**Background**

Hospitals and pharmacies lend and sell underarm crutches to adults who may not load one leg. Hard saddles chafe the ribs at every step, wide frames catch on clothing and door frames, and many crutches need tools to set. We want an adult underarm crutch with a saddle that gives and moves with the body. This brief covers the right-hand crutch; the left is its mirror image.

**Goals**

- Fit users 1.50 to 1.85 m tall: overall height from 1,150 mm or less to 1,400 mm or more, and grip height over the floor from 700 to 900 mm.
- Set the two heights separately, without tools, in steps of at most 30 mm.
- The saddle gives by at least 25 mm, and does not strike a hard stop at the 350 N of a normal step.
- The saddle swivels at least 15° in all, and rocks at least 12° each way.
- Its surface lets air through. It comes off without tools for washing.
- Mass at most 1.1 kg.

**Constraints**

- Users up to 136 kg: 1,335 N on the grip and 670 N on the saddle, without permanent set.
- One million steps with 550 N on the grip and 350 N on the saddle.
- Adjustable parts must not pull apart at 200 N.
- Apart from saddle, grip and foot, no more than 50 mm across at any height.
- Rubber foot to the walking-aid rules: base at least 35 mm across, at least 10 mm between the leg's end and the floor, and the leg inside more than half of the foot's height.
- Use indoors and in rain, from -10 to 40 °C.
- 30,000 right-hand crutches a year, at a factory cost of at most €25 each.

# The design

**What the hand and the armpit load**

The hand carries most of the weight. The worst case is 1,335 N on the grip with the hand straight above the foot, so that the saddle helps nothing. The saddle has its own case of 670 N. I also allow 3 Nm of twist on it, which is 30 N at a tip 100 mm out.

**One tube, and where the hand sits on it**

| Choice | Taken | Rejected | Why it loses |
|---|---|---|---|
| Frame | one bowed tube | two rails | a hand needs about 100 mm between them; the limit is 50 mm |
| Tube's line | 15.5° bend | straight | the hand sits about 75 mm behind the saddle-to-foot line, against 35 mm |
| Height lock | spring buttons in holes | clamp ring | friction must hold 1,335 N, however the user tightened it |
| Strength at the grip | thick back along the extrusion | thin tube with a doubler | lighter, but an extra piece and weld on every crutch |
| Saddle spring | soft coil, then bumper | soft coil alone | it is spent at 189 N, and a step brings 350 N |
| Saddle surface | slotted membrane | foam pad | it holds sweat and blocks air |

The bow matters because the saddle must balance the hand's offset: 1,335 N × 35 mm / 990 mm = 47 N fore and aft, where a straight tube gives about 100 N. The hand also sits about 36 mm outward of that line, which asks for a similar push sideways. The bend is turned 15° outward, toward clearing the hip.

The main tube is 36 mm across with a 1.2 mm wall, and 2.4 mm over 170° of its back. The grip arm, a 32 mm square tube, is welded wholly on that back. Just below the arm the tube sees 1,335 N × 80 mm / 1,210 mm³ = 88 MPa. The arm has 1,335 N × cos 19° × 75 mm / 1,990 mm³ = 48 MPa at its root. Welding softens aluminium 6061, so the frame is bent and welded soft, then aged as a whole.

The thick back adds 59 mm² × 715 mm of aluminium, about 114 g. A local doubler would save most of that. The €25 aim decides for the single extrusion, whose back also keys the sliding tubes. The missed mass overturns that choice, as the check below says.

**Two lengths, locked by buttons**

Grip height and saddle height each need a slide. A 30 × 1 mm tube runs in each end of the main tube. There are 13 lower holes and 6 upper ones at 25.4 mm, for 304.8 and 127 mm of travel. A bought double snap button locks each slide. At 1,335 N it bears on the inner tube with 1,335 / (2 × 8 × 1) = 83 MPa.

The cost aim also leaves the main tube's bore as extruded. Moulded pieces fill the gap: a collar at the mouth with 0.25 mm of play on the diameter, and a plug on the tube's inner end with 0.6 mm. The plug's notch rides on the thick back and keeps buttons and holes in line.

At the last hole the lower tube is guided over 87 mm. With the hand over the foot, the floor pushes it sideways with 1,335 × 85 / 940 = 121 N, 421 mm below the collar's lip. That is 121 × 421 / 640 mm³ = 80 MPa in the plain tube, and 121 × 508 / 87 = about 700 N on the lip. A stop ring beside the buttons meets the collar about 6 mm past the last hole, so the tube stays in.

**A saddle that gives without striking**

The coil has 81,000 × 2.5⁴ / (8 × 15.3³ × 22) = 5.0 N/mm and is fitted 5.5 mm short, so it holds the saddle up with 28 N. After 14.5 mm a TPU rod inside it reaches the floor and adds an estimated 30 N/mm. A step of 350 N then uses about 22 mm of the 32 mm stroke, and 670 N about 31 mm. One coil stiff enough for 670 N would need 20 N/mm, and would yield only 3.6 mm to the first 100 N.

The spring sits in a hollow stem, which slides in a two-part cup inside the upper tube. Lugs on the stem run in wider slots in the cup: their ends stop the rise, their sides the swivel at 10° each way. The cup hangs on the tube's rim. A stud in a keyhole releases it by thumb, and a rigid key opposite takes the twist.

The saddle frame rocks on a 5 mm post. Its end walls land on sloped shoulders of the stem at 15°, and a foam pad returns the unloaded saddle to level. A slotted membrane hangs over the frame's open rim, with 30 mm between its crown and the yoke.

**A foot that rolls**

The sole has a radius of 58 mm along the walking direction, so the crutch rolls over it. A nylon core spreads the tube's load over the rubber, and a washer keeps the tube's edge off the core.

**Materials and processes at 30,000 a year**

This volume pays for moulds.

| Piece | Material | Process and what it asks |
|---|---|---|
| Main tube | aluminium 6061-T6 | extrude, bend soft, pierce, weld, age, powder coat; wide bend, coating last |
| Grip arm | aluminium 6061-T6 | saw, cope, drill; wall close to the tube's back |
| Upper, lower tube | aluminium 6061-T6 | bend the upper one, drill in a jig, anodise; straight where they slide |
| Collar, plug, stop ring | acetal | injection mould; even walls, low pips |
| Cup halves | acetal | injection mould, weld ultrasonically; a shear joint along both seams |
| Stem, saddle frame, foot core | PA6-GF30 | injection mould; ribs in place of lumps, draft |
| Membrane | TPU | injection mould; slots along the draw, hem strips off the core |
| Bumper | TPU | cut from round cord |
| Grip | self-skinning foam | foam mould with a core |
| Foot | natural rubber | moulded round its core |
| Spring | spring steel | coil, close the ends, plate, bake |
| Centring pad | foam | die-cut |

Bought: snap buttons, M4 binding post and screw, washers, the printed label and the grip's barbed fastener.

**Assembly**

1. Weld the arm to the main tube, age and coat; push on the grip and its fastener, and stick on the label.
2. Fit buttons, collar, stop ring and plug to each inner tube, then the foot to the lower one.
3. Press the bumper into the stem, slip the spring over it, and weld the cup's halves round them.
4. Stick the pad in the frame, pin frame to stem, and stretch the warm membrane over pegs and rim.
5. Slide both tubes into the main tube and snap the collars on. Push the saddle's cup in until its stud clicks.

**Check against the brief**

- Overall height: met, 1,052 to about 1,479 mm, where 1,150 to 1,400 is asked.
- Grip height: met, about 635 to 940 mm at mid-grip, for 700 to 900.
- Steps: met, 25.4 mm against 30. Separate setting without tools: to be tested with weak hands, as finger and thumb must press both buttons into their holes. Between two holes nothing holds, so a label on the tube's front, under the grip, tells the user to lean on the crutch only when all four buttons stand out.
- Saddle stroke: met, 32 mm against 25, of which a 350 N step uses about 22 mm. No hard stop at 350 N: to be tested, as the bumper's rate is an estimate. Its last 17.5 mm are firm by intent.
- Swivel and rocking: met, 20° in all against 15°, and 15° each way against 12°; play at the post adds a little rocking.
- Air: met, through slots up to 17.7 mm long and 3.5 to 10 mm wide. Tool-free removal: to be tested, as the thumb must press the stud 1 mm below the tube's face.
- Mass: **missed**, about 1.17 kg against 1.1. The full-length thick back is the main reason. Before release it must give way to the local doubler after all: 1,170 − 114 = 1,056 g leaves about 44 g for the doubler and another key for the sliding tubes. The mass and the stress beside the arm must then be worked out anew. The model still has the full-length thick back, and lacks the doubler and the other key.
- 1,335 N on the grip: to be tested. I estimate 130 MPa in the main tube beside the weld, against about 200 once aged. Without ageing it would fail.
- 670 N on the saddle: to be tested. The membrane sags an estimated 28 of the 30 mm above the yoke. It also pulls the horns inward, and the fillets under the frame's wings have the least in hand. Their stress must be worked out for wet nylon at 40 °C, its weakest state.
- One million steps: to be tested. The weld's toe under the arm is the likely weak spot: the grip's 550 N alone swings it by 130 × 550 / 1,335 = 54 MPa, and the saddle's 350 N adds to that, where the IIW's hot-spot classes allow aluminium 45 to 50 at a million. The doubler must be sized to bring the whole swing below that before the test.
- 200 N pull: to be tested on the collar's low pips and, where the saddle is pulled, on the release stud. If the pips slip, they need a square ledge like the plug's, and the collar's mould a collapsible core, as such a ledge does not strip off a solid one.
- 50 mm across: met, 43 mm over the buttons.
- Foot: met, 44 mm across against 35, 22 mm under the tube against 10, 38 of 60 mm engaged against half.
- Rain and temperature: to be tested. Coating, anodising and plating serve it.
- €25: not costed; pieces, moulds and labour must be priced before release. The as-extruded bore and bought buttons serve it. The saddle frame's mould, with steep shut-offs and a thin edge at the bracket, works against it, as do the doubler's extra piece and weld.

design.py (build123d, millimetres) builds the pieces and their assembly, and ends with product, the parts list, where each made piece names the folder of its shop programs. Part 1 of 2:

FILE: design.py
"""Right-hand underarm crutch: one bowed tube, two telescoping ends, a sprung and rocking saddle."""
from functools import cache
from math import copysign, cos, radians, sin, sqrt, tan

from build123d import *


UP = (Align.CENTER, Align.CENTER, Align.MIN)
DOWN = (Align.CENTER, Align.CENTER, Align.MAX)
ACROSS = Rot(90, 0, 0)
DRAFT, LEAST_DRAFT = 1, 0.6

MAIN_D, MAIN_BEND, MAIN_R = 36, 15.5, 280
MAIN_WALL, BACK_WALL, BACK_TURN = 1.2, 2.4, 170  # its back is thicker over this angle: it bears all of the arm's weld
BACK_RAMP = 4  # the angle over which each edge of the back slopes down to the wall; these edges key the plugs
MAIN_DOWN, MAIN_UP, KNEE_Z = 482, 235, 602.5
BOW = 15  # the bend is turned outward by this angle, to clear the hip
PITCH, LOCK_HOLE, BUTTON_D = 25.4, 8.4, 8
BUTTON_HOLE = 8.2  # in the inner tubes
SETTLE, LASH = (LOCK_HOLE - BUTTON_D) / 2, (LOCK_HOLE + BUTTON_HOLE) / 2 - BUTTON_D  # under load a button lies against the edges of its holes
LOWER_HOLES, LOWER_LOCK = 13, 154
UPPER_HOLES, UPPER_LOCK = 6, 85
LABEL_L, LABEL_TURN, LABEL_T, LABEL_AT = 60, 96, 0.2, 96  # on the tube's front, between grip and holes; its middle lies this far below the knee

# Inner tubes; the upper one's lengths run from the corner of its bend
TUBE_D, UPPER_BEND, UPPER_R = 30, 13.5, 180
TUBE_WALL = 1
TUBE_BORE = TUBE_D - 2 * TUBE_WALL
NECK, UPPER_UP = 262, 95
LOWER_LAP, UPPER_LAP = 55, 37  # tube beyond the buttons; at every hole the plugs stay clear of bend and weld
UPPER_BUTTON = NECK - UPPER_LOCK + LASH
UPPER_DOWN = UPPER_BUTTON + UPPER_LAP
STUD_DOWN, KEYHOLE_D, NOTCH_W, NOTCH_UP = 23, 7.5, 2.5, 6  # the keyhole for the saddle's release stud
KEY_W, KEY_L, KEY_PLAY = 8, 12, 0.15  # a notch in the rim's far side, down to a drilled hole, takes the key of the saddle's cup

# Snap buttons, collars, plugs and stop rings
BUTTON_TIP, BUTTON_DOME = MAIN_D / 2 + 3.5, 3.2
LEAF_W, LEAF_T, LEAF_L, LEAF_TIP = 11, 0.6, 42, 6
LEAF_SEAT = sqrt(TUBE_BORE**2 - LEAF_W**2) / 2 + 0.1  # the leaf's edges press on the bore
COLLAR_D, COLLAR_SEAT, COLLAR_LIP = 40.5, 18.5, 4
COLLAR_GRIP = 8
PLAY = 0.25  # of collars and stem, on the diameter
PLUG_GAP, RING_GAP = 0.3, 0.45  # of plugs and stop rings, all round, in the main tube's bore as extruded
PLUG_HEAD, PLUG_GRIP, PLUG_L, PLUG_BORE = 4.5, 8, 18, 24.8
GATE_SUNK = 0.8  # a flat on the plug's head keeps the gate's vestige off the bore
GATE_X = MAIN_D / 2 - MAIN_WALL - PLUG_GAP - GATE_SUNK
PIP_D, PIP_H, PIP_AT, PIP_HOLE = 4, 0.7, 13, 4.3  # two pips on each plug, collar and ring snap into its tube
PIP_EASE = 0.5  # the ledge of a plug's pip is cut back, to drop in on a long tube
CONE_H, CONE_TIP = 0.4, 2.8  # a collar's pips are cones of 45 degrees that strip off the core, so that its lip stays a closed ring
RING_AT, RING_L = 12, 10  # a ring beside each pair of buttons meets the collar just past the last hole
RING_TURN, RING_PIP = 172, 74  # angles: its wrap, and from its middle to each pip
TONGUE_W, TONGUE_L, SLIT_W, PLUG_TAPER = 7, 15, 1.5, 0.3  # a plug's pips sit on springy tongues

# Foot
FOOT_H, FOOT_TOP, FOOT_EDGE, FOOT_L, SOLE_R = 60, 41.5, 1.2, 88, 58
FOOT_W, FOOT_BORE, TUBE_Z = 44, 28, 22  # the bore is stretched over a 30 mm tube
TREADS, SIPES, TREAD_W, TREAD_DEEP, TREAD_PITCH = 4, 6, 2.5, 2.5, 9
WASHER_D, WASHER_T, WASHER_HOLE = 30, 1, 22  # DIN 988 shim washer under the tube's end
CORE_L, CORE_W, CORE_T, CORE_R, SOLE_T = 54, 34, 3, 8, 11
CORE_RIBS, CORE_RIB, CORE_RIB_PITCH = 4, 2.5, 8.5
CORE_PIN, CORE_PIN_PITCH = 4, 18  # holes that locate the core in the foot's mould
CORE_Z = TUBE_Z - WASHER_T
LOWER_BUTTON = KNEE_Z - LOWER_LOCK - TUBE_Z + LASH
LOWER_L = LOWER_BUTTON + LOWER_LAP

# Grip and its arm; x runs along the arm from the main tube's face
ARM_AT, ARM_RISE = 11, 28  # angles: along the bend, and up from square
ARM_YAW = 20  # outward
ARM_W, ARM_R, ARM_WALL, ARM_L, ARM_BACK, WELD_GAP = 32, 6, 2, 118, 18, 0.8  # square tube
GRIP_PIN_X, GRIP_PIN_Z, GRIP_RECESS = 76, -ARM_W / 2 - 2, 10
GRIP_PIN_HOLE, GRIP_PIN_L = 6, 9  # barbed push fastener for a 6 mm hole
GRIP_TIGHT = 1.2  # the foam is stretched over the arm
GRIP_FROM, GRIP_STEP, GRIP_END, GRIP_DOME, GRIP_EDGE = -21, 12, 132, 55, 8
GRIP_ROWS = [  # at even steps: height above and below the arm's axis, and the half width
    (21, 14, 22), (32, 23.5, 23), (37, 25, 22.5), (34.5, 22.5, 22), (25, 21, 21), (22, 20.5, 20.5), (23.5, 20.5, 20.5),
    (25.5, 20.5, 20.5), (27, 20, 20.5), (27.5, 21.5, 20.5), (27, 25.5, 21), (25.5, 28, 21), (24, 27, 20.5), (21, 23, 19)]
GRIP_TAB, GRIP_TAB_LEAN = -15, 36  # edge of the side tabs

# Saddle; its origin is the pivot, and depths are measured inward from its outer face
RIDGE, CROWN_R, CROWN_TURN, FLANK_R, FLANK_TURN = 48, 24, 58, 125, 24
SWEEP_R, SWEEP_TURN, HORN_R = 550, 10, 50
SWEEP_LEAN = 45  # the ends curve toward the chest as far as they curve up
SAG_R = SWEEP_R / cos(radians(SWEEP_LEAN))
END_X, END_LEAN = 100, 14  # the saddle's end at the pivot's height
SPLIT_Y = 6  # where the two lobes meet


def end_at(z):
    return END_X + z * tan(radians(END_LEAN)), z


NEAR_LOBE = [(end_at(-18), 62), ((0, -33), 330)]  # corners and their radii
FAR_LOBE = [(end_at(-2), 400), ((61, -78), 48), ((0, -89), 190)]
FAR_RIM = [(end_at(RIDGE), 60), ((86, -6), 40), ((82, -36.5), 40), *FAR_LOBE[1:]]  # the long lobe's rim widens inward at the wings, where the mesh's pull bends it most
SKIN, RIM, LIP, RIB = 2, 6.4, 8.2, 11.5  # depths of membrane, rim, the hem's lip and the rim's rib
HEM_IN, LIP_IN, RIB_IN, FIELD_IN, HEM_R = 2, 6.5, 9.2, 13.5, 2.5  # widths from the saddle's edge
MESH_DROP, MESH_Z, MESH_GAP = 3.5, -13, 0.2  # above this height the mesh thickens toward its crown, and abuts the rim
PEG_D, PEG_X, PEG_Y, PEGS, PEG_PITCH = 5, 104, 7, 4, 8.5  # pegs on each horn, over which the membrane is buttoned
RIM_LIFT = 4  # the rim is deeper along the short lobe, where it bends most
SLOT_COUNT, SLOT_PITCH, SLOT_BAR, SLOT_R, SLOT_END = 11, 20, 2.3, 1.6, 94
CROWN_ROWS = [(-9.5, 4), (0, 4), (9.5, 4)]  # middle and width, seen from above
NEAR_ROWS = [(12, 4.5), (19.5, 5), (28, 6), (37.5, 7), (48, 8), (60, 10)]  # middle below the ridge, and height
FAR_ROWS = [(11.5, 3.5), (17.5, 4.5), (25.5, 6), (34.5, 7)]  # likewise, on the long lobe

# Yoke between the lobes: a socket, a bracket whose tab hangs under the short lobe, and two wings that prop the long lobe's rim.
# Socket, bracket and its pocket are each a section across the saddle (y, z) within half a side outline (x, z).
CHEEK, CHEEK_T, ROOF, YOKE_TOP, YOKE_R, WAIST = 18, 3.5, 9.5, 12.5, 5, -13
TAB_Z, TAB_R, TAB_Y, TAB_HALF, TAB_WALL = -46, 5, -36, 18, 2.4
WING_TOP, WING_R, HAUNCH_X = 8, 6, 66  # the filleted wings reach down to the waist; beyond HAUNCH_X they run on down to the rim, so that the mould draws
WING_ENDS = [(14.5, 18.45, 3.5, DRAFT), (90, 33, 4.3, 12)]  # a wing's web at root and tip: x and y at the waist, thickness, lean
WING_TIP_R, WING_TIP_Z, WING_ROOT_Z = 28, 26, WING_TOP + 1.5  # a wing's top sweeps up into the rim on this radius; its height at tip and root
WING_FLANGE, WING_WIDE = 3.5, 11  # its flange: thickness, and width at the root; it runs out at the tip
TUNNEL = [(-CHEEK - 0.4, WAIST), (-CHEEK, ROOF), (CHEEK, ROOF), (CHEEK + 0.4, WAIST)]
BRACKET = ([(-34.5, WAIST), (-22.5, YOKE_TOP), (-CHEEK, YOKE_TOP), *TUNNEL[1::-1], (-21, -24), (-21.4, TAB_Z),
            (TAB_Y + 0.4, TAB_Z), (TAB_Y, -24)],
           [(19, 14), (19.4, WAIST), (TAB_HALF, -28), (14, TAB_Z)])
SOCKET = ([(-CHEEK - 1, YOKE_TOP), (-CHEEK - 1, ROOF), *TUNNEL[2:], (CHEEK + CHEEK_T + 0.5, WAIST), (CHEEK + CHEEK_T, YOKE_TOP)],
          [(16.3, 14), (16.6, WAIST - 1)])
POCKET = ([(-21.4, 14), (-21.9, WAIST + 1), (-23.3, -23), (-23.7, TAB_Z + TAB_WALL), (-32.9, TAB_Z + TAB_WALL), (-33.5, 14)],
          [(16.2, 14), (15.8, WAIST), (15.3, -28), (11.4, TAB_Z)])
WINDOW = [(2.5, -29), (2.5, -40), (9, -40), (11.5, -29)]
ROCK, SOCKET_X, SOCKET_WALL = 15, 16, 4.5
POST_D, POST_HEAD, POST_HOLE, POST_TAPPED, SCREW_D, SCREW_L = 5, 8, 5.2, 10, 4, 8  # an M4 binding post and its ISO 7380 screw
PIVOT_L, PIVOT_SEAT, SHIM_D, SHIM_HOLE, SHIM_T = 45, 10.5, 10, 5.3, 1  # the pivot's post, on two ISO 7089 M5 washers
SEAT_Y = PIVOT_L / 2 - SHIM_T
PAD_L, PAD_W, PAD_T, PAD_R = 17.5, 34, 6, 2

# Suspension, from the pivot down: a hollow stem slides in a cup of two halves, which hangs on the upper tube's rim
STROKE, SWIVEL = 32, 10
HEAD_W, HEAD_TOP, HEAD_PLAY, FLANGE_Z, FLANGE_T = 11, 5, 0.5, -3, 3.5
STOP_Z = (FLANGE_Z + SOCKET_X * sin(radians(ROCK))) / cos(radians(ROCK))  # the foot of the socket's end walls
SHOULDER_X = 10  # from its tips to here the flange thickens at the rocking angle
FLANGE_R, MOUTH = 1.5, 1  # fillets above and below the flange, and the depth of the cup's chamfer, which clears the lower one
STEM_D, STEM_BORE, STEM_END, STEM_DRAFT = 23.4, 18.6, -90, 0.55
SLOT_W, SLOT_Z, SLOT_CORNER, LUG_W, LUG_H, LUG_Y = 9.5, -85, 2, 5, 4, 13.2  # the stem's two lugs run in a slot of each half, which the tube backs
RELIEF_W, RELIEF_L, RELIEF_R = 8.8, 32.5, 3  # the stem's one window
CUP_D, CUP_LIP, CUP_TIP, CUP_SEAT = TUBE_BORE - 0.2, 1.5, 25, -126
FLOOR_D, FLOOR_T, FLOOR_PLAY, LEDGE_T = 22, 4, 0.15, 3  # the floor is one piece with the near half, and lies on a ledge of the far one
SEAM_H, SEAM_LEAD, SEAM_TIGHT, SEAM_TRAP = 1.5, 0.4, 0.2, 0.3  # the halves' shear joint: tongue, its lead-in, what melts
CATCH_W, CATCH_L, CATCH_SLIT = 4.8, 17.5, 1.7  # the stud's springy tab, which dips into the stem's window at any swivel
STUD_PLAY, STUD_PROUD, STUD_DIMPLE = 0.4, 0.3, 3
SPRING_D, SPRING_WIRE, SPRING_COILS, SPRING_FREE = 17.8, 2.5, 22, 125  # 28 N at rest, 189 N at full stroke
BUMPER_D, BUMPER_L, BUMPER_SUNK = 11, 107, 2  # it hangs in the stem, inside the spring, joins in after 15 mm, and adds about 30 N/mm
NECK_Z = FLANGE_Z - FLANGE_T
TUBE_TOP = NECK_Z - STROKE - CUP_LIP
STUD_Z = TUBE_TOP - STUD_DOWN
CUP_KNEE = STEM_END - STROKE - 0.5
CUP_END = CUP_SEAT - FLOOR_T - LEDGE_T
SPRING_L = NECK_Z - CUP_SEAT

# Places. SIDE turns from a bend's plane to the walking direction, and BACK from there until -x faces the main tube's thick back.
SIDE, BACK = Rot(0, 0, BOW), Rot(0, 0, ARM_YAW)
AT_KNEE = Pos(0, 0, KNEE_Z) * SIDE.inverse()
AT_SLOPE = AT_KNEE * Rot(0, -MAIN_BEND, 0)
AT_NECK = AT_SLOPE * Pos(0, 0, NECK)
PIVOT = Rot(0, UPPER_BEND, 0) * Pos(0, 0, UPPER_UP - TUBE_TOP)  # in the upper tube
AT_PIVOT = AT_NECK * PIVOT * SIDE
ARM = (Pos(-MAIN_R, 0, -MAIN_R * tan(radians(MAIN_BEND / 2))) * Rot(0, -ARM_AT, 0) * Pos(MAIN_R, 0, 0)
       * Rot(0, 0, 180 + BOW + ARM_YAW) * Pos(MAIN_D / 2 + WELD_GAP, 0, 0) * Rot(0, -ARM_RISE, 0))  # in the main tube
AT_ARM = AT_KNEE * ARM
KEYHOLE = PIVOT * SIDE * Pos(0, 0, STUD_Z) * ACROSS  # in the upper tube
KEYWAY = PIVOT * SIDE * Pos(0, 0, TUBE_TOP - KEY_L) * Rot(0, 0, 180) * ACROSS  # likewise


def bent(section, down, up, angle, radius):
    """A length of that section, which comes up the z axis and leans toward +x."""
    with BuildPart() as tube:
        with BuildLine(Plane.XZ):
            FilletPolyline((0, -down), (0, 0), (up * sin(radians(angle)), up * cos(radians(angle))), radius=radius)
        with BuildSketch(Plane.XY.offset(-down)):
            add(section)
        sweep()
    return tube.part


def annulus(d, bore=0):
    with BuildSketch() as section:
        Circle(d / 2)
        if bore:
            Circle(bore / 2, mode=Mode.SUBTRACT)
    return section.sketch


def back(play=0):
    """What the main tube's thick back adds to its wall, about -x; with play, the notch that rides on it."""
    with BuildSketch() as sector:
        with BuildLine():
            face = CenterArc((0, 0), MAIN_D / 2 - BACK_WALL, 180 - BACK_TURN / 2, BACK_TURN)
            root = CenterArc((0, 0), MAIN_D / 2 - MAIN_WALL, 180 - BACK_TURN / 2 - BACK_RAMP, BACK_TURN + 2 * BACK_RAMP)
            Line(face @ 0, root @ 0)
            Line(face @ 1, root @ 1)
        make_face()
        if play:
            offset(amount=play, kind=Kind.INTERSECTION)
    return sector.sketch


def oval(plane, a, above, below, fullness):
    """A smooth section: fullness 2 is an ellipse, more is squarer."""
    turns = [(cos(radians(t)), sin(radians(t))) for t in range(-90, 270, 15)]
    unit = [[copysign(round(abs(v), 9) ** (2 / fullness), v) for v in turn] for turn in turns]
    with BuildSketch(plane) as section:
        with BuildLine():
            Spline([(a * u, (above if v > 0 else below) * v) for u, v in unit], periodic=True)
        make_face()
    return section.sketch


def make_main_tube():
    with BuildPart() as tube:
        add(bent(annulus(MAIN_D, MAIN_D - 2 * MAIN_WALL) + SIDE * BACK * back(), MAIN_DOWN, MAIN_UP, -MAIN_BEND, MAIN_R))
        lower = [Pos(0, 0, -LOWER_LOCK - i * PITCH) for i in range(LOWER_HOLES)]
        upper = [Rot(0, -MAIN_BEND, 0) * Pos(0, 0, UPPER_LOCK + i * PITCH) for i in range(UPPER_HOLES)]
        with Locations([place * SIDE * ACROSS for place in lower + upper]):
            Cylinder(LOCK_HOLE / 2, 2 * MAIN_D, mode=Mode.SUBTRACT)
        ends = [Pos(0, 0, PIP_AT - MAIN_DOWN), Rot(0, -MAIN_BEND, 0) * Pos(0, 0, MAIN_UP - PIP_AT)]
        with Locations([place * SIDE * Rot(0, 90, 0) for place in ends]):
            Cylinder(PIP_HOLE / 2, 2 * MAIN_D, mode=Mode.SUBTRACT)
    return tube.part


def make_label():
    """It wraps the main tube's front, from where the buttons on both sides can be seen."""
    with BuildPart() as label:
        with BuildSketch(Plane.XZ.rotated((0, 0, -LABEL_TURN / 2))), Locations((MAIN_D / 2, 0)):
            Rectangle(LABEL_T, LABEL_L, align=(Align.MIN, Align.CENTER))
        revolve(axis=Axis.Z, revolution_arc=LABEL_TURN)
    return label.part


RING_PIPS = [Rot(0, 0, way * RING_PIP) * Rot(0, 90, 0) for way in (-1, 1)]
LOWER_DRILLS = [  # place on the tube's axis, diameter, through both walls
    (Pos(0, 0, LOWER_BUTTON) * ACROSS, BUTTON_HOLE, True),
    *[(Pos(0, 0, LOWER_BUTTON - RING_AT) * BACK * pip, PIP_HOLE, False) for pip in RING_PIPS],
    (Pos(0, 0, LOWER_L - PIP_AT) * BACK * ACROSS, PIP_HOLE, True)]
UPPER_DRILLS = [
    (Pos(0, 0, -UPPER_BUTTON) * SIDE * ACROSS, BUTTON_HOLE, True),
    *[(Pos(0, 0, RING_AT - UPPER_BUTTON) * SIDE * BACK * pip, PIP_HOLE, False) for pip in RING_PIPS],
    (Pos(0, 0, PIP_AT - UPPER_DOWN) * SIDE * BACK * ACROSS, PIP_HOLE, True),
    (KEYHOLE, KEYHOLE_D, False),
    (KEYWAY, KEY_W, False)]


def drilled(stock, drills):
    with BuildPart() as tube:
        add(stock)
        for place, d, through in drills:
            with Locations(place):
                Cylinder(d / 2, 2 * TUBE_D, align=Align.CENTER if through else UP, mode=Mode.SUBTRACT)
    return tube.part


def make_lower_tube():
    return drilled(ring(TUBE_D, TUBE_BORE, LOWER_L), LOWER_DRILLS)


def make_upper_tube():
    with BuildPart() as tube:
        add(drilled(bent(annulus(TUBE_D, TUBE_BORE), UPPER_DOWN, UPPER_UP, UPPER_BEND, UPPER_R), UPPER_DRILLS))
        with Locations(KEYHOLE):
            Box(NOTCH_W, NOTCH_UP, TUBE_D, align=(Align.CENTER, Align.MIN, Align.MIN), mode=Mode.SUBTRACT)
        with Locations(KEYWAY):
            Box(KEY_W, KEY_L + 1, TUBE_D, align=(Align.CENTER, Align.MIN, Align.MIN), mode=Mode.SUBTRACT)
    return tube.part


def make_grip_arm():
    with BuildPart() as arm:
        with BuildSketch(Plane.YZ.offset(-ARM_BACK)):
            RectangleRounded(ARM_W, ARM_W, ARM_R)
            offset(amount=-ARM_WALL, mode=Mode.SUBTRACT)
        extrude(amount=ARM_BACK + ARM_L)
        with Locations(Rot(0, ARM_RISE, 0) * Pos(-MAIN_D / 2, 0, 0)):
            Cylinder(MAIN_D / 2, 3 * ARM_W, mode=Mode.SUBTRACT)
        with Locations((GRIP_PIN_X, 0, 0)):
            Cylinder(GRIP_PIN_HOLE / 2, ARM_W, align=DOWN, mode=Mode.SUBTRACT)
    return arm.part


def grip_room():
    """What the grip leaves free: the main tube, the arm, and all behind the tabs' edge."""
    with BuildPart() as room:
        add(ARM.inverse() * bent(annulus(MAIN_D + 0.2), 90, 90, -MAIN_BEND, MAIN_R))
        with BuildSketch(Plane.YZ.offset(ARM_L)):
            RectangleRounded(ARM_W - GRIP_TIGHT, ARM_W - GRIP_TIGHT, ARM_R - GRIP_TIGHT / 2)
        extrude(amount=-ARM_L - 1.5 * ARM_BACK)
        with Locations(Pos(GRIP_TAB, 0, 0) * Rot(0, GRIP_TAB_LEAN, 0)):
            Box(80, 60, 200, align=(Align.MAX, Align.CENTER, Align.CENTER))
    return room.part


def make_grip():
    with BuildPart() as grip:
        loft([oval(Plane.YZ.offset(GRIP_FROM + i * GRIP_STEP), half, above, below, 2.6).face() for i, (above, below, half) in enumerate(GRIP_ROWS)])
        with BuildSketch(Plane.XZ):  # the domed end
            with Locations((GRIP_END - GRIP_DOME, 0)):
                Circle(GRIP_DOME)
                Rectangle(2 * GRIP_END, 2 * GRIP_DOME, align=(Align.MAX, Align.CENTER))
            split(bisect_by=Plane.XZ, keep=Keep.BOTTOM)
        revolve(axis=Axis.X, mode=Mode.INTERSECT)
        fillet([e for e in grip.faces().filter_by(GeomType.SPHERE).edges() if e.geom_type == GeomType.BSPLINE], GRIP_EDGE)
        add(grip_room(), mode=Mode.SUBTRACT)
        with Locations((GRIP_PIN_X, 0, GRIP_PIN_Z)):
            Cylinder(GRIP_RECESS / 2, 10, align=DOWN, mode=Mode.SUBTRACT)
            Cylinder(GRIP_PIN_HOLE / 2, 10, mode=Mode.SUBTRACT)
    return grip.part


def pips(seat):
    """Two round barbs that stand out from the radius seat: a ramp toward -z, a square ledge toward +z."""
    ramp = [(-1, -PIP_D), (-0.5, -PIP_D / 2), (PIP_H, PIP_D / 8), (PIP_H, PIP_D / 2 - PIP_EASE), (-1, PIP_D / 2 - PIP_EASE)]
    with BuildPart() as pair:
        with BuildSketch(Plane.YZ):
            Polygon(*[(seat + r, z) for r, z in ramp], align=None)
            mirror(about=Plane.YZ)
        extrude(amount=PIP_D, both=True)
        with Locations(ACROSS):
            Cylinder(PIP_D / 2, 2 * MAIN_D, mode=Mode.INTERSECT)
    return pair.part

def make_collar():
    """Its floor is z = 0, where the main tube ends; the bore is snug on the tube's paint at the floor, and clear of it above."""
    seat, guide, outer = MAIN_D / 2, (TUBE_D + PLAY) / 2, COLLAR_D / 2
    with BuildPart() as collar:
        with BuildSketch(Plane.XZ) as section:
            Polygon((guide, -COLLAR_LIP), (outer - 0.4, -COLLAR_LIP), (outer, COLLAR_SEAT), (seat + 0.35, COLLAR_SEAT),
                    (seat + 0.2, COLLAR_GRIP + 0.5), (seat, COLLAR_GRIP), (seat, 0), (guide, 0), align=None)
            fillet(section.vertices().group_by(Axis.Y)[0].sort_by(Axis.X)[-1], 3)
            fillet(section.vertices().group_by(Axis.Y)[-1].sort_by(Axis.X)[-1], 1)
        revolve(axis=Axis.Z)
        with Locations((0, 0, PIP_AT)), PolarLocations(seat - CONE_H, 2), Locations(Rot(0, 90, 0)):
            Cone(CONE_TIP / 2, CONE_TIP / 2 + 3 * CONE_H, 3 * CONE_H, align=UP)
    return collar.part

def make_guide_plug():
    """Its head stands on z = 0, where the inner tube ends."""
    seat, guide = TUBE_BORE / 2 - 0.03, MAIN_D / 2 - MAIN_WALL - PLUG_GAP
    with BuildPart() as plug:
        with BuildSketch(Plane.XZ):
            Polygon((PLUG_BORE / 2, -PLUG_L), (seat - 0.4, -PLUG_L), (seat - 0.08, -PLUG_GRIP), (seat, 0), (guide, 0),
                    (guide, PLUG_HEAD - 1), (guide - 0.6, PLUG_HEAD), (PLUG_BORE / 2 + PLUG_TAPER, PLUG_HEAD), align=None)
        revolve(axis=Axis.Z)
        extrude(back(PLUG_GAP), PLUG_HEAD, taper=-DRAFT / 2, mode=Mode.SUBTRACT)
        with BuildSketch(), Locations((GATE_X, 0)):  # the gate's flat
            Rectangle(2 * GATE_SUNK, PLUG_BORE, align=(Align.MIN, Align.CENTER))
        extrude(amount=PLUG_HEAD, taper=-DRAFT, mode=Mode.SUBTRACT)
        add(Pos(0, 0, -PIP_AT) * pips(seat))
        with BuildSketch(Plane.XZ):
            with Locations((0, -PLUG_L)), GridLocations(TONGUE_W + SLIT_W, 0, 2, 1):
                SlotOverall(2 * TONGUE_L, SLIT_W, rotation=90)
        extrude(amount=MAIN_D, both=True, mode=Mode.SUBTRACT)
    return plug.part


def make_stop_ring():
    """Open toward the main tube's back; the bore round it keeps its pips in their holes."""
    inner, outer, half, draft = TUBE_D / 2 + 0.03, MAIN_D / 2 - MAIN_WALL - RING_GAP, RING_L / 2, 0.05
    with BuildPart() as stop:
        with BuildSketch(Plane.XZ.rotated((0, 0, -RING_TURN / 2))):
            Polygon((inner, 0), (inner + draft, -half), (outer - draft, -half), (outer, 0), (outer - draft, half), (inner + draft, half), align=None)
        revolve(axis=Axis.Z, revolution_arc=RING_TURN)
        with Locations(RING_PIPS), Locations((0, 0, TUBE_BORE / 2)):
            Cylinder(PIP_D / 2, TUBE_WALL + 0.5, align=UP)
    return stop.part


def core_body():
    with BuildPart() as core:
        with BuildSketch(Plane.XY.offset(CORE_Z)):
            RectangleRounded(CORE_L, CORE_W, CORE_R)
        extrude(amount=-CORE_T)
        with BuildSketch(Plane.XY.offset(CORE_Z - CORE_T)):
            with GridLocations(0, CORE_RIB_PITCH, 1, CORE_RIBS):
                Rectangle(CORE_L - 4, CORE_RIB)
        extrude(amount=-CORE_Z, taper=DRAFT)
        with Locations(Pos(0, 0, SOLE_R) * ACROSS):
            Cylinder(SOLE_R - SOLE_T, FOOT_W, mode=Mode.INTERSECT)
    return core.part


def make_foot_core():
    with BuildPart() as core:
        add(core_body())
        with GridLocations(CORE_PIN_PITCH, 0, 2, 1):
            Hole(CORE_PIN / 2)
    return core.part


def sipes():
    """Grooves across the sole's inner ribs."""
    with BuildPart() as grooves:
        with GridLocations(TREAD_PITCH, 0, SIPES, 1):
            Box(TREAD_W, (TREADS - 1) * TREAD_PITCH, FOOT_H / 3, align=UP)
        with Locations(Pos(0, 0, SOLE_R) * ACROSS):
            Cylinder(SOLE_R - TREAD_DEEP, FOOT_W, mode=Mode.SUBTRACT)
    return grooves.part


def make_foot():
    with BuildPart() as foot:
        sections = [(-1, FOOT_L, FOOT_W, 3.5), (FOOT_H - 1.5, FOOT_TOP - 1, FOOT_TOP - 1, 2)]
        loft([oval(Plane.XY.offset(z), l / 2, w / 2, w / 2, full).face() for z, l, w, full in sections])
        with Locations(Pos(0, 0, SOLE_R) * ACROSS):
            Cylinder(SOLE_R, 2 * FOOT_W, mode=Mode.INTERSECT)
        fillet(foot.faces().filter_by(GeomType.CYLINDER).edges(), FOOT_EDGE)
        with Locations((0, 0, FOOT_H)):
            Cylinder(FOOT_TOP / 2, FOOT_H / 3, align=DOWN)
        fillet(foot.edges().sort_by(Axis.Z)[-1], FOOT_EDGE)
        with BuildSketch(Plane.YZ):
            with GridLocations(TREAD_PITCH, 0, TREADS, 1):
                Rectangle(TREAD_W, 2 * TREAD_DEEP)
        revolve(axis=Axis((0, 0, SOLE_R), (0, 1, 0)), mode=Mode.SUBTRACT)
        add(sipes(), mode=Mode.SUBTRACT)
        with Locations((0, 0, CORE_Z)):
            Cylinder(FOOT_BORE / 2, FOOT_H, align=UP, mode=Mode.SUBTRACT)
            Cylinder(WASHER_D / 2 - 0.5, WASHER_T, align=UP, mode=Mode.SUBTRACT)  # a groove that grips the washer
        add(core_body(), mode=Mode.SUBTRACT)
    return foot.part


@cache
def vault(depth):
    """All that lies more than depth under the saddle's face: an arch, swept in a shallow curve that ends in two horns."""
    lean = radians(SWEEP_LEAN)
    axis = Axis((0, SWEEP_R * sin(lean), RIDGE + SWEEP_R * cos(lean)), (0, -cos(lean), sin(lean)))
    horn = Edge.make_line((0, 1, RIDGE + HORN_R), (0, 0, RIDGE + HORN_R)).rotate(axis, SWEEP_TURN)
    with BuildSketch(Plane.YZ) as arch:
        with BuildLine():
            crown = CenterArc((0, RIDGE - CROWN_R), CROWN_R - depth, 90 - CROWN_TURN, 2 * CROWN_TURN)
            flank = JernArc(crown @ 1, crown % 1, FLANK_R - depth, FLANK_TURN)
            skirt = PolarLine(flank @ 1, 140, direction=flank % 1)
            mirror([flank, skirt], Plane.YZ)
            Line(skirt @ 1, (-(skirt @ 1).X, (skirt @ 1).Y))
        make_face()
    with BuildPart() as body:
        revolve(arch.sketch.face().rotate(axis, -SWEEP_TURN), axis, 2 * SWEEP_TURN)
        end = revolve(arch.sketch.face().rotate(axis, SWEEP_TURN), Axis(horn), 50)
        mirror(end, Plane.YZ)
    return body.part


@cache
def outline(far, inset, rim=False):
    """One lobe seen from the side, or the line that its rim's inner edge and rib follow."""
    half = [(end_at(100), 0), *((FAR_RIM if rim else FAR_LOBE) if far else NEAR_LOBE)]
    corners = half + [((-x, z), r) for (x, z), r in half[-2::-1]]
    with BuildSketch() as lobe:
        with BuildLine():
            edge = FilletPolyline([p for p, _ in corners], radius=[r for _, r in corners if r])
            Line(edge @ 0, edge @ 1)
        make_face()
        if inset:
            offset(amount=-inset)
    return lobe.sketch


@cache
def lobes(inset, lift=0):
    """Both outlines, each drawn out to its own side; for the rim's inside, the short one is lifted and the long one narrowed."""
    with BuildPart() as both:
        for far in (False, True):
            extrude(Pos(0, SPLIT_Y, 0 if far else lift) * (Plane.XZ * outline(far, inset, rim=lift > 0)), 90, dir=(0, 1 if far else -1, 0))
    return both.part


def layer(outer, inner, inset, lift=0):
    return (vault(outer) & lobes(inset, lift)) - vault(inner)


def slots(plane, rows, field, stagger, stock=0):
    """Staggered rows of slots on arcs about a centre that lies SAG_R above the plane's origin."""
    with BuildSketch() as pattern:
        for k, (below, height) in enumerate(rows):
            count, step = SLOT_COUNT - (k + stagger) % 2, SLOT_PITCH / radians(SAG_R + below)
            with Locations((0, SAG_R)), PolarLocations(SAG_R + below, count, -90 - step * (count - 1) / 2, step * count):
                RectangleRounded(height - 2 * stock, SLOT_PITCH - SLOT_BAR - 2 * stock, SLOT_R - stock)
        add(field, mode=Mode.INTERSECT)
    return [plane * face for face in pattern.faces() if face.area > 10]


def mesh_backing():
    """What the skin gains on its underside, within the rim."""
    with BuildPart() as backing:
        add(vault(SKIN / 2) & lobes(FIELD_IN + MESH_GAP, RIM_LIFT))
        add(Pos(0, 0, -MESH_DROP) * vault(SKIN), mode=Mode.SUBTRACT)
        split(bisect_by=Plane.XY.offset(MESH_Z))
    return backing.part


def pegs(play=0):
    """Upright rods through both horns."""
    with BuildPart() as rods:
        with Locations((0, PEG_Y, RIDGE)), GridLocations(2 * PEG_X, PEG_PITCH, 2, PEGS):
            Cylinder((PEG_D + play) / 2, RIDGE / 2)
    return rods.part


def make_membrane(stock=0):
    """A slotted skin, buttoned on the horns' pegs, with a hem that hooks round the frame's rim; stock is the mould maker's allowance on its flanks."""
    side, field = Plane.XZ.offset(-SPLIT_Y).shift_origin((0, SPLIT_Y, RIDGE)), Pos(0, -RIDGE) * outline(False, FIELD_IN + stock)
    with BuildSketch() as strip:
        Rectangle(2 * SLOT_END, 60)
    with BuildPart() as membrane:
        add(vault(-stock) & lobes(0))
        fillet(new_edges(vault(-stock), lobes(0), combined=membrane.part), HEM_R)
        add([vault(LIP), layer(SKIN, RIM, HEM_IN), vault(RIM - 1) & lobes(LIP_IN)], mode=Mode.SUBTRACT)
        add(mesh_backing())
        add(pegs(0.1) - vault(SKIN + 1), mode=Mode.SUBTRACT)
        with Locations((0, TAB_Y - 0.3, TAB_Z)):  # room for the yoke's tab
            Box(2 * TAB_HALF + 3, 10, 26, align=(Align.CENTER, Align.MIN, Align.MIN), mode=Mode.SUBTRACT)
        extrude(slots(side, NEAR_ROWS, field, 0, stock), 60, dir=(0, -1, 0), mode=Mode.SUBTRACT)
        extrude(slots(side, FAR_ROWS, field, 1, stock), 60, dir=(0, 1, 0), mode=Mode.SUBTRACT)
        extrude(slots(Plane.XY.offset(RIDGE - 12), CROWN_ROWS, strip.sketch, 1), 30, dir=(0, 0, 1), mode=Mode.SUBTRACT)
    return membrane.part


def prism(section, side):
    with BuildPart() as part:
        with BuildSketch(Plane.YZ):
            Polygon(*section, align=None)
        extrude(amount=30, both=True)
        with BuildSketch(Plane.XZ):
            Polygon(*side, *[(-x, z) for x, z in side[::-1]], align=None)
        extrude(amount=60, both=True, mode=Mode.INTERSECT)
    return part.part


def yoke_bores(way):
    """What is cored from one side: the pivot's hole and seat, and on the near side the tab's windows."""
    with BuildPart() as bores:
        with Locations(Rot(-90 * way, 0, 0)):
            with Locations((0, 0, CHEEK - 1)):
                Cylinder(POST_HOLE / 2, 10, align=UP)
            with Locations((0, 0, SEAT_Y)):
                Cylinder(PIVOT_SEAT / 2, 60, align=UP)
        if way < 0:
            with BuildSketch(Plane.XZ.offset(-TAB_Y - TAB_WALL - 1)) as windows:
                Polygon(*WINDOW, align=None)
                fillet(windows.vertices(), 1)
                mirror(about=Plane.YZ)
            extrude(amount=50)
    return bores.part


def under_wings():
    """The arch between the wings' haunches."""
    with BuildPart() as arch:
        with BuildSketch(Plane.XZ) as side, Locations((0, WAIST)):
            Trapezoid(2 * HAUNCH_X + 1, -3 * WAIST, 90 - LEAST_DRAFT, align=(Align.CENTER, Align.MAX))
            fillet(side.vertices().group_by(Axis.Y)[-1], WING_R)
        extrude(amount=90, both=True)
    return arch.part


def over_wings():
    """The opening between yoke and rim; its round corners are the fillets of the wings' tops."""
    with BuildPart() as opening:
        with BuildSketch(Plane.XZ) as side:
            add(outline(True, FIELD_IN - 0.2, rim=True))
            split(bisect_by=Plane.XZ.offset(-WING_TOP), keep=Keep.BOTTOM)
            with Locations((0, YOKE_TOP - 0.4)):
                RectangleRounded(2 * SOCKET_X + 1.2, 2 * YOKE_TOP, YOKE_R, align=(Align.CENTER, Align.MAX), mode=Mode.SUBTRACT)
            fillet(side.vertices().group_by(Axis.Y)[0].sort_by(Axis.X)[1:3], WING_R)
            fillet(side.vertices().group_by(Axis.Y)[0].sort_by(Axis.X)[::3], WING_TIP_R)
            with Locations((0, WING_ROOT_Z)):
                Rectangle(4 * SOCKET_X, WING_TIP_Z, align=(Align.CENTER, Align.MIN))
        extrude(amount=90, both=True)
    return opening.part


def wings(behind=0, top=WING_TIP_Z):
    """Two flanged webs from the socket's far cheek to the rim; each twists, so that its tip laps the rim's rib over its whole height."""
    root, under, (tip_x, tip_y, *_) = (SOCKET_X, CHEEK - WING_WIDE), WING_TOP - WING_FLANGE, WING_ENDS[1]
    with BuildPart() as pair:
        for x, y, thickness, lean in WING_ENDS:
            with BuildSketch(Plane.YZ.offset(x)):
                corners = [(0, 3.5 * WAIST), (thickness + behind, 3.5 * WAIST), (thickness + behind, top), (0, top)]
                Polygon(*[(y + u - (z - WAIST) * tan(radians(lean)), z) for u, z in corners], align=None)
        loft()
        with BuildSketch(Plane.XY.offset(under)) as flange:
            Polygon((SOCKET_X - 1, -2), (SOCKET_X, -2), root, (tip_x, tip_y - 3.8), (tip_x, tip_y - 2), (SOCKET_X - 1, CHEEK + 2), align=None)
            fillet(flange.vertices().sort_by_distance(root)[0], WING_R)
        extrude(amount=top - under, taper=-DRAFT)
        mirror(about=Plane.YZ)
        add(lobes(RIB_IN + 1, RIM_LIFT), mode=Mode.INTERSECT)
        add(under_wings(), mode=Mode.SUBTRACT)
    return pair.part


def wing_tips():
    """What makes the fillets at the wings' tips flush with the rim's rib."""
    with BuildPart() as tips:
        with Locations((0, SPLIT_Y, WING_ROOT_Z + 1)):
            Box(2 * END_X, 60, WING_TIP_Z - WING_ROOT_Z, align=(Align.CENTER, Align.MIN, Align.MIN))
        add(layer(RIB - WING_FLANGE, RIB, RIB_IN + 2, RIM_LIFT), mode=Mode.INTERSECT)
    return tips.part


def yoke_corners():
    """What rounds the yoke's top, on which the mesh lands under a very heavy load."""
    with BuildPart() as corners:
        with Locations((0, 0, YOKE_TOP - YOKE_R - 0.3)):
            Box(2 * SOCKET_X + 1.4, 2 * (CHEEK + CHEEK_T + 0.5), YOKE_R + 0.2, align=UP)
            fillet(corners.edges().group_by(Axis.Z)[-1] + corners.edges().filter_by(Axis.Z).group_by(Axis.Y)[0], YOKE_R)
            rounded = corners.part
            Box(4 * CHEEK, 4 * CHEEK, 2 * YOKE_R, align=UP)
        add(rounded, mode=Mode.SUBTRACT)
    return corners.part


def make_saddle_frame():
    with BuildPart() as frame:
        add(prism(*BRACKET))
        fillet(frame.faces().sort_by(Axis.Z)[0].edges().filter_by(Axis.Y), TAB_R)
        add(prism(*SOCKET))
        with BuildSketch(Plane.XZ):  # the socket's end walls, which stop the rocking
            Polygon((SOCKET_X, STOP_Z), (SOCKET_X + 0.2, ROOF + 1), (SOCKET_X - SOCKET_WALL - 0.2, ROOF + 1), (SOCKET_X - SOCKET_WALL, STOP_Z), align=None)
            mirror(about=Plane.YZ)
        extrude(amount=CHEEK + 1, both=True)
        add(yoke_corners(), mode=Mode.SUBTRACT)
        add((layer(SKIN, RIM, HEM_IN) + layer(RIM - 1, RIB, RIB_IN, RIM_LIFT)) - lobes(FIELD_IN, RIM_LIFT))
        add([wings() + wing_tips() - over_wings(), (pegs() & vault(0)) - vault(SKIN + 1)])
        add([prism(*POCKET), yoke_bores(-1), yoke_bores(1)], mode=Mode.SUBTRACT)
    return frame.part


def stem_bore():
    depth = NECK_Z - CUP_END
    with BuildPart() as bore:
        with Locations((0, 0, NECK_Z)):
            Cone(STEM_BORE / 2 + depth * tan(radians(STEM_DRAFT)), STEM_BORE / 2, depth, align=DOWN)
            Cylinder(BUMPER_D / 2 - 0.15, 2 * BUMPER_SUNK)  # a socket that grips the bumper
    return bore.part


def post_hole():
    """One taper right through the stem's head, so that the post lies along its whole length."""
    with BuildPart() as hole, Locations(ACROSS):
        Cone(POST_HOLE / 2, POST_HOLE / 2 + 2 * CHEEK * tan(radians(STEM_DRAFT)), 2 * CHEEK)
    return hole.part


def make_stem():
    tip, crest = [(x, STOP_Z / cos(radians(ROCK)) - x * tan(radians(ROCK))) for x in (SOCKET_X + 0.5, SHOULDER_X)]
    half = [(tip[0], NECK_Z), tip, crest, (HEAD_W / 2, crest[1]), (HEAD_W / 2, HEAD_TOP)]
    with BuildPart() as stem:
        with Locations((0, 0, STEM_END)):
            Cylinder(STEM_D / 2, NECK_Z + 1 - STEM_END, align=UP)
        chamfer(stem.edges().sort_by(Axis.Z)[0], 0.5)
        with Locations((0, 0, SLOT_Z)):
            Box(LUG_W, 2 * LUG_Y, LUG_H, align=DOWN)
        with BuildSketch(Plane.XZ) as head:  # the flange's shoulders slope, so that the socket's end walls land flat on them
            Polygon(*half, *[(-x, z) for x, z in half[::-1]], align=None)
            fillet(head.vertices().group_by(Axis.Y)[-2].sort_by(Axis.X)[1:3], FLANGE_R)
        extrude(amount=CHEEK - HEAD_PLAY / 2, both=True, taper=DRAFT)
        fillet(stem.edges(Select.NEW), FLANGE_R)
        add(stem_bore(), mode=Mode.SUBTRACT)
        with BuildSketch(Plane.XZ):  # the window behind the stud's tab
            with Locations((0, STUD_Z - CATCH_L - 0.5)):
                RectangleRounded(RELIEF_W, RELIEF_L, RELIEF_R, align=(Align.CENTER, Align.MIN))
        extrude(amount=STEM_D, mode=Mode.SUBTRACT)
        add(post_hole(), mode=Mode.SUBTRACT)
    return stem.part


def cup():
    """Both halves, without the floor. It narrows where the tube begins to bend."""
    bore, outer, lip, seat = (STEM_D + PLAY) / 2, CUP_D / 2, TUBE_TOP + CUP_LIP, SPRING_D / 2 + 0.3
    with BuildPart() as shell:
        with BuildSketch(Plane.XZ):
            Polygon((seat, CUP_END), (CUP_TIP / 2, CUP_END + 0.1), (outer - 0.4, CUP_KNEE), (outer, CUP_KNEE + 12), (outer, TUBE_TOP),
                    (TUBE_D / 2, TUBE_TOP), (TUBE_D / 2, lip - 0.2), (bore + FLANGE_R, lip), (bore, lip - MOUTH), (bore, CUP_KNEE), (seat, CUP_SEAT + 0.5), align=None)
        revolve(axis=Axis.Z)
        with BuildSketch(Plane.XZ) as slot:
            with Locations((0, SLOT_Z)):
                Rectangle(SLOT_W, STROKE + LUG_H + SLOT_CORNER + 0.3, align=(Align.CENTER, Align.MAX))
            fillet(slot.vertices().group_by(Axis.Y)[0], SLOT_CORNER)
        extrude(amount=CUP_D, both=True, mode=Mode.SUBTRACT)
    return shell.part


def cup_floor(play=0):
    """The spring's seat, a disc that thins toward the far side; with play above and around it, its groove in the far half."""
    with BuildPart() as floor:
        with BuildSketch(Plane.XZ.offset(FLOOR_D / 2)), Locations((0, CUP_SEAT - FLOOR_T)):
            Rectangle(2 * FLOOR_D, FLOOR_T + play, align=(Align.CENTER, Align.MIN))
        extrude(amount=-FLOOR_D - 1, taper=LEAST_DRAFT)
        Cylinder(FLOOR_D / 2 + play, -CUP_END, align=DOWN, mode=Mode.INTERSECT)
    return floor.part

def near_side(height, tight=0):
    """The near half's share of the cup. Its tongues, the inner half of the wall, run down both sides into the floor."""
    middle = (STEM_D + PLAY + CUP_D) / 4
    edge = [(middle, TUBE_TOP - 5), (middle - 0.2, CUP_KNEE), (FLOOR_D / 2 + 0.7, CUP_SEAT - FLOOR_T + 0.5)]
    with BuildPart() as share:
        Box(MAIN_D, MAIN_D, -2 * CUP_END, align=(Align.CENTER, Align.MAX, Align.MAX))
        for wider, deep in ((0, height), (tight, height - SEAM_LEAD)):
            with BuildSketch(Plane.XZ):
                Polygon(*[(-x - wider, z) for x, z in edge], *[(x + wider, z) for x, z in edge[::-1]], align=None)
            extrude(amount=-deep)
    return share.part

def release_stud():
    """It fills the keyhole; its lower edge is a ramp that rides over the tube's rim."""
    r, root, face = (KEYHOLE_D - STUD_PLAY) / 2, CUP_D / 2 - 0.75, TUBE_D / 2 + STUD_PROUD
    with BuildPart() as stud:
        with BuildSketch(Plane.XZ):
            Circle(r)
            Rectangle(NOTCH_W - STUD_PLAY, NOTCH_UP - STUD_PLAY / 2, align=(Align.CENTER, Align.MIN))
        extrude(amount=TUBE_D)
        with BuildSketch(Plane.XZ):
            Polygon((root, -r), (CUP_D / 2, -r), (face, -r / 4), (face, NOTCH_UP), (root, NOTCH_UP), align=None)
        revolve(axis=Axis.Z, mode=Mode.INTERSECT)
        with Locations(Pos(0, 0.5 - face, 0) * ACROSS):
            Cylinder(STUD_DIMPLE / 2, 1, align=UP, mode=Mode.SUBTRACT)
    return stud.part


def make_spring_block():
    with BuildPart() as block:
        add([cup() & near_side(SEAM_H, SEAM_TIGHT), cup_floor()])
        with BuildSketch(Plane.XZ):  # the slit round the stud's tab
            with Locations((0, STUD_Z - CATCH_L)):
                Rectangle(CATCH_W + 2 * CATCH_SLIT, CATCH_L + NOTCH_UP + 0.5 + CATCH_SLIT, align=(Align.CENTER, Align.MIN))
                Rectangle(CATCH_W, CATCH_L + NOTCH_UP + 0.5, align=(Align.CENTER, Align.MIN), mode=Mode.SUBTRACT)
        extrude(amount=CUP_D, mode=Mode.SUBTRACT)
        add(Pos(0, 0, STUD_Z) * release_stud())
    return block.part


def make_block_cover():
    with BuildPart() as cover:
        with BuildSketch(Plane.XZ.offset(-CUP_D / 4)):  # the key, which takes the saddle's twist off the stud
            SlotCenterPoint((0, TUBE_TOP), (0, TUBE_TOP - KEY_L + 0.5), KEY_W - KEY_PLAY)
        extrude(amount=-TUBE_D)
        add(Pos(0, 0, TUBE_TOP - 2 * KEY_L) * ring(TUBE_D, CUP_D - 1, 2 * KEY_L), mode=Mode.INTERSECT)
        add(cup())
        add([near_side(SEAM_H + SEAM_TRAP), cup_floor(FLOOR_PLAY)], mode=Mode.SUBTRACT)
    return cover.part


def make_bumper():
    with BuildPart() as bumper:
        Cylinder(BUMPER_D / 2, BUMPER_L, align=UP)
    return bumper.part


def make_centring_pad():
    with BuildPart() as pad:
        with BuildSketch():
            RectangleRounded(PAD_L, PAD_W, PAD_R)
        extrude(amount=PAD_T)
    return pad.part


def ring(d, bore, height):
    with BuildPart() as part:
        Cylinder(d / 2, height, align=UP)
        Hole(bore / 2)
    return part.part


def make_spring():
    return ring(SPRING_D, SPRING_D - 2 * SPRING_WIRE, SPRING_L)


# Bought parts
def make_button_spring():
    r = LEAF_SEAT - LEAF_T / 2
    with BuildPart() as leaf:
        with BuildSketch(Plane.YZ):
            with BuildLine():
                Line((r, LEAF_TIP), (r, -LEAF_L))
                ThreePointArc((r, -LEAF_L), (0, -LEAF_L - r), (-r, -LEAF_L))
                Line((-r, -LEAF_L), (-r, LEAF_TIP))
            trace(line_width=LEAF_T)
        extrude(amount=LEAF_W / 2, both=True)
    return leaf.part


def make_button():
    with BuildPart() as button:
        Cylinder(BUTTON_D / 2, BUTTON_TIP - LEAF_SEAT, align=UP)
        fillet(button.edges().sort_by(Axis.Z)[-1], BUTTON_DOME)
    return button.part


def screw(d, length, head_d, tapped=0):
    """A button head with a 2.5 mm socket; a binding post has its far end tapped."""
    with BuildPart() as part:
        Cylinder(head_d / 2, 2.2, align=UP)
        fillet(part.edges().sort_by(Axis.Z)[-1], 1.8)
        Cylinder(d / 2, length, align=DOWN)
        with BuildSketch(Plane.XY.offset(2.2)):
            RegularPolygon(2.5 / 2, 6, major_radius=False)
        extrude(amount=-1.3, mode=Mode.SUBTRACT)
        if tapped:
            with Locations((0, 0, -length)):
                Cylinder(SCREW_D / 2, tapped, align=UP, mode=Mode.SUBTRACT)
    return part.part


def make_grip_fastener():
    shank, grip = GRIP_PIN_HOLE / 2 - 0.1, -GRIP_PIN_Z - ARM_W / 2 + ARM_WALL
    with BuildPart() as pin:
        with BuildSketch(Plane.XZ):
            Polygon((0, -1.5), (GRIP_RECESS / 2 - 0.8, -1.5), (GRIP_RECESS / 2 - 0.25, 0), (shank, 0), (shank, grip), (shank + 0.6, grip),
                    (shank - 0.8, GRIP_PIN_L), (0, GRIP_PIN_L), align=None)
        revolve(axis=Axis.Z)
        with Locations((0, 0, 0.5)):
            Box(GRIP_RECESS, 2.4, GRIP_PIN_L, align=UP, mode=Mode.SUBTRACT)
    return pin.part


def point(place):
    return list(place.position)


def along(place, x=0, y=0, z=0):
    return list((place * Pos(x, y, z)).position - place.position)


if __name__ == "__main__":
    collar, plug, stop_ring, leaf, button = make_collar(), make_guide_plug(), make_stop_ring(), make_button_spring(), make_button()
    shim, flip = ring(SHIM_D, SHIM_HOLE, SHIM_T), Rot(180, 0, 0)
    at_lower_lock, at_upper_lock = Pos(0, 0, KNEE_Z - LOWER_LOCK + SETTLE), AT_SLOPE * Pos(0, 0, UPPER_LOCK - SETTLE) * SIDE * flip
    at_seat = AT_PIVOT * Pos(0, 0, CUP_SEAT)
    assembly = Compound(children=[
        AT_KNEE * make_main_tube(),  # Main tube-1
        AT_ARM * make_grip_arm(),  # Grip arm-1
        AT_ARM * make_grip(),  # Grip-1
        AT_ARM * Pos(GRIP_PIN_X, 0, GRIP_PIN_Z) * make_grip_fastener(),  # Grip fastener-1
        Pos(0, 0, KNEE_Z - LABEL_AT) * make_label(),  # Label-1
        Pos(0, 0, KNEE_Z - MAIN_DOWN) * collar,  # Collar-1
        AT_SLOPE * Pos(0, 0, MAIN_UP) * SIDE * flip * collar,  # Collar-2
        Pos(0, 0, TUBE_Z) * make_lower_tube(),  # Lower tube-1
        at_lower_lock * leaf,  # Button spring-1
        *[at_lower_lock * Rot(turn, 0, 0) * Pos(0, 0, LEAF_SEAT) * button for turn in (90, -90)],  # Button
        Pos(0, 0, TUBE_Z + LOWER_BUTTON - RING_AT) * BACK * stop_ring,  # Stop ring-1
        Pos(0, 0, TUBE_Z + LOWER_L) * BACK * plug,  # Guide plug-1
        Location() * make_foot(),  # Foot-1
        Location() * make_foot_core(),  # Foot core-1
        Pos(0, 0, CORE_Z) * ring(WASHER_D, WASHER_HOLE, WASHER_T),  # Foot washer-1
        AT_NECK * make_upper_tube(),  # Upper tube-1
        at_upper_lock * leaf,  # Button spring-2
        *[at_upper_lock * Rot(turn, 0, 0) * Pos(0, 0, LEAF_SEAT) * button for turn in (-90, 90)],  # Button
        AT_NECK * Pos(0, 0, RING_AT - UPPER_BUTTON) * SIDE * BACK * stop_ring,  # Stop ring-2
        AT_NECK * Pos(0, 0, -UPPER_DOWN) * SIDE * BACK * flip * plug,  # Guide plug-2
        AT_PIVOT * make_spring_block(),  # Spring block-1
        AT_PIVOT * make_block_cover(),  # Block cover-1
        at_seat * make_spring(),  # Spring-1
        AT_PIVOT * Pos(0, 0, NECK_Z + BUMPER_SUNK - BUMPER_L) * make_bumper(),  # Bumper-1
        AT_PIVOT * make_stem(),  # Stem-1
        AT_PIVOT * make_saddle_frame(),  # Saddle frame-1
        AT_PIVOT * make_membrane(),  # Membrane-1
        AT_PIVOT * Pos(0, 0, ROOF - PAD_T) * make_centring_pad(),  # Centring pad-1
        *[AT_PIVOT * Rot(turn, 0, 0) * Pos(0, 0, SEAT_Y) * shim for turn in (90, -90)],  # Pivot washer
        AT_PIVOT * Pos(0, -PIVOT_L / 2, 0) * ACROSS * screw(POST_D, PIVOT_L, POST_HEAD, POST_TAPPED),  # Pivot post-1
        AT_PIVOT * Pos(0, PIVOT_L / 2, 0) * ACROSS.inverse() * screw(SCREW_D, SCREW_L, 7.6),  # Post screw-1
    ])

    up, slope, post = [0, 0, 1], along(AT_SLOPE, z=1), along(AT_PIVOT, z=1)
    down, inward, sink = [0, 0, -1], along(AT_SLOPE, z=-1), along(AT_PIVOT, z=-1)
    near, far = along(AT_PIVOT, y=-1), along(AT_PIVOT, y=1)
    ring_end = RING_AT + RING_L / 2 - LASH
    lower_out, upper_out = MAIN_DOWN - LOWER_LOCK - ring_end, MAIN_UP - UPPER_LOCK - ring_end  # 6 mm past the last hole, the ring meets the collar
    lower_in, upper_in = FOOT_H + COLLAR_LIP + MAIN_DOWN - KNEE_Z, -8.5  # past the first, the foot or the tube's bend meets the collar
    press, catch = 8.5, 4.8  # degrees that bend a button inside the main tube's bore, and the stud inside the upper tube's
    legs = [("lower near", at_lower_lock, -1), ("lower far", at_lower_lock, 1), ("upper near", at_upper_lock, 1), ("upper far", at_upper_lock, -1)]
    leaves = [{  # the whole U bends, not each leg about its root
               "name": name, "type": "hinge", "on": ("leg", "post")[k // 2], "moves": f"{name} button", "flexes": f"Button spring-{k // 2 + 1}",
               "at": point(lock * Pos(0, way * TUBE_D / 2, -LEAF_L)), "axis": along(lock, x=way), "range": [0, press]}
              for k, (name, lock, way) in enumerate(legs)]
    tab = {"name": "stud", "of": "Spring block-1", "range": [0, catch],
           "at": point(AT_PIVOT * Pos(0, -(CUP_D + STEM_D) / 4, STUD_Z - CATCH_L)), "axis": along(AT_PIVOT, x=-1),
           "box": [[-KEYHOLE_D / 2, -TUBE_D, STUD_Z - CATCH_L], [KEYHOLE_D / 2, -STEM_BORE / 2, STUD_Z + NOTCH_UP + 1]]}
    lower_pressed, upper_pressed = ({hinge["name"]: press for hinge in pair} for pair in (leaves[:2], leaves[2:]))
    pinched = [(f"Button-{k}", along(lock, y=-way * (BUTTON_TIP - TUBE_BORE / 2 + 0.2))) for k, (_, lock, way) in enumerate(legs, 1)]
    lower_pinched, upper_pinched = dict(pinched[:2]), dict(pinched[2:])
    black, white = "#1c1c1d plastic", "white plastic"
    snap_button = {"bought": f"tube snap button {BUTTON_D} mm, double, for {TUBE_D} mm tube", "material": "spring steel", "finish": "chrome"}
    painted = {"material": "aluminium 6061-T6", "finish": "#6b5a36 paint"}

    product = {
        "name": "Underarm crutch",
        "yearly": 30000,
